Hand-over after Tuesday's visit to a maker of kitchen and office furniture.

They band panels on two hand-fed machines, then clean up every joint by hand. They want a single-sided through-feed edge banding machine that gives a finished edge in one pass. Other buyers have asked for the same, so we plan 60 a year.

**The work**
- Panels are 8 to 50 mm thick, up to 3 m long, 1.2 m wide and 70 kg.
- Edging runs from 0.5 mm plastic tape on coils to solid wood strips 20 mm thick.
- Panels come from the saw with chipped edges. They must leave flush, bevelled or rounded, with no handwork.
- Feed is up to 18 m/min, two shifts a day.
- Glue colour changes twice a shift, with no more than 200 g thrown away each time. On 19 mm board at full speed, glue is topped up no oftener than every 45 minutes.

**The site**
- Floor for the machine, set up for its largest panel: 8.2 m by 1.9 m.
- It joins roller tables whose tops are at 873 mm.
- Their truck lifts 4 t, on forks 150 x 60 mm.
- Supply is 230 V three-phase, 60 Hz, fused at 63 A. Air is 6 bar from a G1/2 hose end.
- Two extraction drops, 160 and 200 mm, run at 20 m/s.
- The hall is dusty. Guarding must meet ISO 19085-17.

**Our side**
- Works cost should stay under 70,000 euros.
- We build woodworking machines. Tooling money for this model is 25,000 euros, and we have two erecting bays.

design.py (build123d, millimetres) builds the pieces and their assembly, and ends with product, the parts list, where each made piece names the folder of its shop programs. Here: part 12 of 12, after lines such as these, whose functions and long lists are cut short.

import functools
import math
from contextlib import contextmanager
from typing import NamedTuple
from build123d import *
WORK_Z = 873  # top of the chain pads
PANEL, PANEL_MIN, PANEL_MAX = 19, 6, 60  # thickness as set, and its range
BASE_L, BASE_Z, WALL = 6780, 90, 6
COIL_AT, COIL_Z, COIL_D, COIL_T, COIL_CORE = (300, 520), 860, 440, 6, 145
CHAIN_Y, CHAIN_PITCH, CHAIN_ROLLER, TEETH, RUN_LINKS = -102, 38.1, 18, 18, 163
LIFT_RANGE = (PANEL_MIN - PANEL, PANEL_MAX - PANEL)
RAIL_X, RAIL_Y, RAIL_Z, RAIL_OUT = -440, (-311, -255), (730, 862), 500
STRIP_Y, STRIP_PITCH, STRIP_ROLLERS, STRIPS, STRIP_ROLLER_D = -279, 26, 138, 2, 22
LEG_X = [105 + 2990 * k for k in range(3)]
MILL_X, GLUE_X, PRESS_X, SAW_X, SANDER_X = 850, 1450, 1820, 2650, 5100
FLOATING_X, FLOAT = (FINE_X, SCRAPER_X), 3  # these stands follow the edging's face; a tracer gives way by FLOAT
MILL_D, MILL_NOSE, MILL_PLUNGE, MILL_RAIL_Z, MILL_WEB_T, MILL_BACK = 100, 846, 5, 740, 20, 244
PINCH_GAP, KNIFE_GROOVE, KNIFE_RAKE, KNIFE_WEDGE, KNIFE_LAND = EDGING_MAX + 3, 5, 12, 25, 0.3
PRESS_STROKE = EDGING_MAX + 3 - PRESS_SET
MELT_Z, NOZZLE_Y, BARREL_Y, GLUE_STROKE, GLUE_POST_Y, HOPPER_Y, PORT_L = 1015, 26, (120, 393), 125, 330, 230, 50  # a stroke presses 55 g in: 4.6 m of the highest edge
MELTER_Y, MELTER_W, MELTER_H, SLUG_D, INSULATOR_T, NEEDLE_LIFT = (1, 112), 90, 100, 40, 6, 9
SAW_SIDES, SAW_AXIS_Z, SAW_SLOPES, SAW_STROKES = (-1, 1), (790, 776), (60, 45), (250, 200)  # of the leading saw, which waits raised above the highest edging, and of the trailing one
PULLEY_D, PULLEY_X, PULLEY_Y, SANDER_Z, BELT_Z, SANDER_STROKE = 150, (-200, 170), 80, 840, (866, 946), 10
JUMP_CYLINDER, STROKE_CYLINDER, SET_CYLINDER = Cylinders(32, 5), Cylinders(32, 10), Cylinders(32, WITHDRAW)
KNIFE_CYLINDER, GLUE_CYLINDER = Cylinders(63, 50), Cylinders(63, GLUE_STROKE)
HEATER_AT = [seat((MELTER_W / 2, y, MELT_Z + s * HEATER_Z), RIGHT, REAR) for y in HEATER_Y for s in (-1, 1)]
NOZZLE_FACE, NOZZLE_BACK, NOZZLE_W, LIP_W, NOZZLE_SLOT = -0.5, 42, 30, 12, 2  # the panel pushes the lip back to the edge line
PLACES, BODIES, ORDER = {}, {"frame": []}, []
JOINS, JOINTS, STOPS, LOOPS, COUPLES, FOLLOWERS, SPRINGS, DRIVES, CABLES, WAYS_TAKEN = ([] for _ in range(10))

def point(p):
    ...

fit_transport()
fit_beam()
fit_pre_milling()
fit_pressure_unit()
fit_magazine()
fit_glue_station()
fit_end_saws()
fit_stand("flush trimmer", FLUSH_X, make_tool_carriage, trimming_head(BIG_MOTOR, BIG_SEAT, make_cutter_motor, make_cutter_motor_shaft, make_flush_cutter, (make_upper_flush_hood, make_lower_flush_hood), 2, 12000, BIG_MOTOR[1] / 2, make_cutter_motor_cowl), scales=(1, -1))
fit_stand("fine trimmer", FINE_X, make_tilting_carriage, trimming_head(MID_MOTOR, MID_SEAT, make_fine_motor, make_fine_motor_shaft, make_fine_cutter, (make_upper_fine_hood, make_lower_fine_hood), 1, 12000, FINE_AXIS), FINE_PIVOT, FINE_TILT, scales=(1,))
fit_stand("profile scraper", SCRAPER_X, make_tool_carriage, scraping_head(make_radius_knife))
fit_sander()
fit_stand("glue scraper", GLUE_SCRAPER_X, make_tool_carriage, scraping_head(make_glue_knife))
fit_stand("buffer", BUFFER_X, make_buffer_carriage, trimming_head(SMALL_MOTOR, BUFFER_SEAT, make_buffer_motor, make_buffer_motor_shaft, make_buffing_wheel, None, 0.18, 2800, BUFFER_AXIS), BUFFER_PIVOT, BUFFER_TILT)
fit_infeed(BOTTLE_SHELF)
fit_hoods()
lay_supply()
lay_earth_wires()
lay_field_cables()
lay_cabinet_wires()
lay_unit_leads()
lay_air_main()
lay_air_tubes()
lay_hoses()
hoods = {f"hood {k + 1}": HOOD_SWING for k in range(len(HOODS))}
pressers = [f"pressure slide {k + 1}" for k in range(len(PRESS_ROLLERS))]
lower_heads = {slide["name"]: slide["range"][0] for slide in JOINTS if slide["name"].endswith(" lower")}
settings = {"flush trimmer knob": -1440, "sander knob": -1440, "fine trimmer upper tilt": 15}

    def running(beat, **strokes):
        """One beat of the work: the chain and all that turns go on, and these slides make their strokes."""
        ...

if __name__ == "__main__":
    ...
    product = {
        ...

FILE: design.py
        "loops": LOOPS,
        "couples": COUPLES,
        "followers": FOLLOWERS,
        "springs": SPRINGS,
        "bends": [["Sanding belt-1", "Pad facing-1"]],
        "drives": DRIVES,
        "tools": [{"on": "Chain pads-1", "at": point((BASE_L / 2, CHAIN_Y, WORK_Z)), "payload_kg": 80},
                  {"on": "Support rail-1", "at": point((LEG_X[1], STRIP_Y, WORK_Z)), "payload_kg": 80},
                  {"on": "Coil plate-1", "at": point((*COIL_AT, COIL_Z)), "payload_kg": 15}],
        "carries": [{"on": ["Support rail-1"], "newtons": 800}, {"on": ["Coil plate-1"], "newtons": 150}],
        # Supply: 3 x 230 V, 60 Hz, 63 A and earth, by the conduit to the main switch, the main contactor and seven breakers.
        # An eighth, ahead of the contactor, feeds the power supply for 24 V 10 A.
        # Earth: to the earth terminal, and from there to a stud each on base, mounting plate, housing, beam, hoods and doors; each motor cable carries an earth core.
        # Feed motor 2.2 kW: C20, feed inverter, own cable with the encoder's pairs. Lift motor: overload breaker, two contactors, own cable with the encoder's pairs.
        # Pre-mill 2 x 2 kW, saws 2 x 0.45 kW: C40, first 200 Hz inverter; trimmers 2 x 2 kW and 2 x 1 kW: C40, the second. Edging feed and first roller 2 x 90 W: the feed inverter.
        # Each of these ten has a starter of its own behind its inverter, set to 8 A (2 kW), 4 A (1 kW), 2 A (saws) or 0.6 A (90 W).
        # Sander 1.75 kW: C20, the inverter in the roof box. Buffers 2 x 0.18 kW: overload breaker, a contactor. All units are reached by deck sockets.
        # Glue heaters 4 x 1 kW and the nozzle's 160 W: C20, a solid state relay and a thermocouple for each of the two zones, behind a contactor that the melter's cut-out opens; by the glue station's socket.
        # 24 V inputs: screen, buttons and stop button by the pendant's cable; beam station, panel sensor, the outfeed's stop button, two limit sensors and three hood interlocks by a cable each;
        # the reed switches of glue piston, guillotine and saws by their units' deck sockets. Stop buttons and interlocks go to the safety relay, which drops the main contactor and the solenoid dump valve.
        # 24 V outputs: three valve banks, six single valves (the saws' four by their deck socket), the dump valve, two spray valves, the starters' coils, the height display and the filter fan, by a cable each.
        # Air: 6 bar at the G1/2 inlet, through hand valve, filter and solenoid dump valve, by a 12 main and a distributor under the deck to the valve banks, and two 6 tubes to each of 18 cylinders.
        # Saws, pressure rollers and sprays have regulators of their own; regulator plates give the lower heads 1.5 to 3 bar and the sanding pad 1 bar.
        # Three jets blow a tracer and the glue scraper's knives clean.
        # Extraction: eight 70 hoses to the roof's stubs. Spray agents: a 6 tube from each bottle. Oil: two 4 tubes from the oiler to the chain guides.
        "cables": CABLES,
        "order": ORDER,
        "show": [{"move": {"beam": LIFT_RANGE[1], "support rail": RAIL_OUT, "pendant": -25, **hoods, **settings, **lower_heads}, "seconds": 1.2},
                 {"move": {"beam": 0, **dict.fromkeys((*settings, *lower_heads), 0), **dict.fromkeys(pressers, -PRESS_STROKE)}, "seconds": 1},
                 running(1, mill_slide_2=-MILL_PLUNGE, pinch=PINCH_GAP, glue_valve=-NEEDLE_LIFT, glue_float=-NOZZLE_FACE, glue_piston=70, pressure_slide_1=0),
                 running(2, mill_slide_2=0, mill_slide_1=-MILL_PLUNGE, glue_piston=110, pressure_slide_2=0, pressure_slide_3=0, guillotine=KNIFE_CYLINDER.stroke),
                 running(3, guillotine=0, pinch=0, glue_valve=0, glue_float=0, saw_slide_1=SAW_STROKES[0], sander_stroke=-SANDER_STROKE),
                 running(4, fine_trimmer_float=FLOAT, profile_scraper_float=FLOAT, saw_slide_1=0, saw_slide_2=SAW_STROKES[1], glue_piston=0, sander_stroke=0, sanding_pad=JUMP_CYLINDER.stroke),
                 running(5, fine_trimmer_float=0, profile_scraper_float=0, saw_slide_2=0, mill_slide_1=0, sanding_pad=0),
                 {"move": {"support rail": 0, "pendant": 0, **dict.fromkeys(hoods, 0)}, "seconds": 1.2}],
        "spec": {"size": [None, 7320, 1950],
                 "grams": 3500000,
                 "volts": 230,
                 "watts": 22000,
                 "hot": {"Melter-1": 200, "Glue nozzle-1": 200, "Nozzle heater-1": 260, **{f"Cartridge heater-{k + 1}": 260 for k in range(len(HEATER_AT))}},
                 "flows": [{"of": "hot-melt glue", "bar": 15, "in": point((GLUE_X, MELTER_Y[1] + INSULATOR_T / 2, MELT_Z)), "out": point((GLUE_X, NOZZLE_Y, WORK_Z + 10)), "open": {"glue valve": -NEEDLE_LIFT}, "shut": {"glue valve": 0}, "bore": 7}],
                 "loads": [{"in": "Melter-1", "bar": 15}, {"joint": "feed", "newton_metres": 410}],
                 "mates": [["Air service unit-1", "G1/2 port"], ["Feed motor-1", "IEC 100 B5 motor"], ["Sander motor-1", "IEC 90 B14 motor"], ["Stand rail-1", "rail 20"]],
                 "work": [{"drive": "beam", "by": "motor", "out": "beam", "travel": PANEL_MAX - PANEL_MIN, "newtons": 6000, "rated": 12000},
                          {"drive": "guillotine", "by": "fluid", "out": "guillotine", "travel": KNIFE_CYLINDER.stroke, "newtons": 1400, "rated": 1870},
                          {"drive": "pressure slide 1", "by": "fluid", "out": "pressure slide 1", "travel": PRESS_STROKE, "newtons": 400, "rated": 480}]},
    }
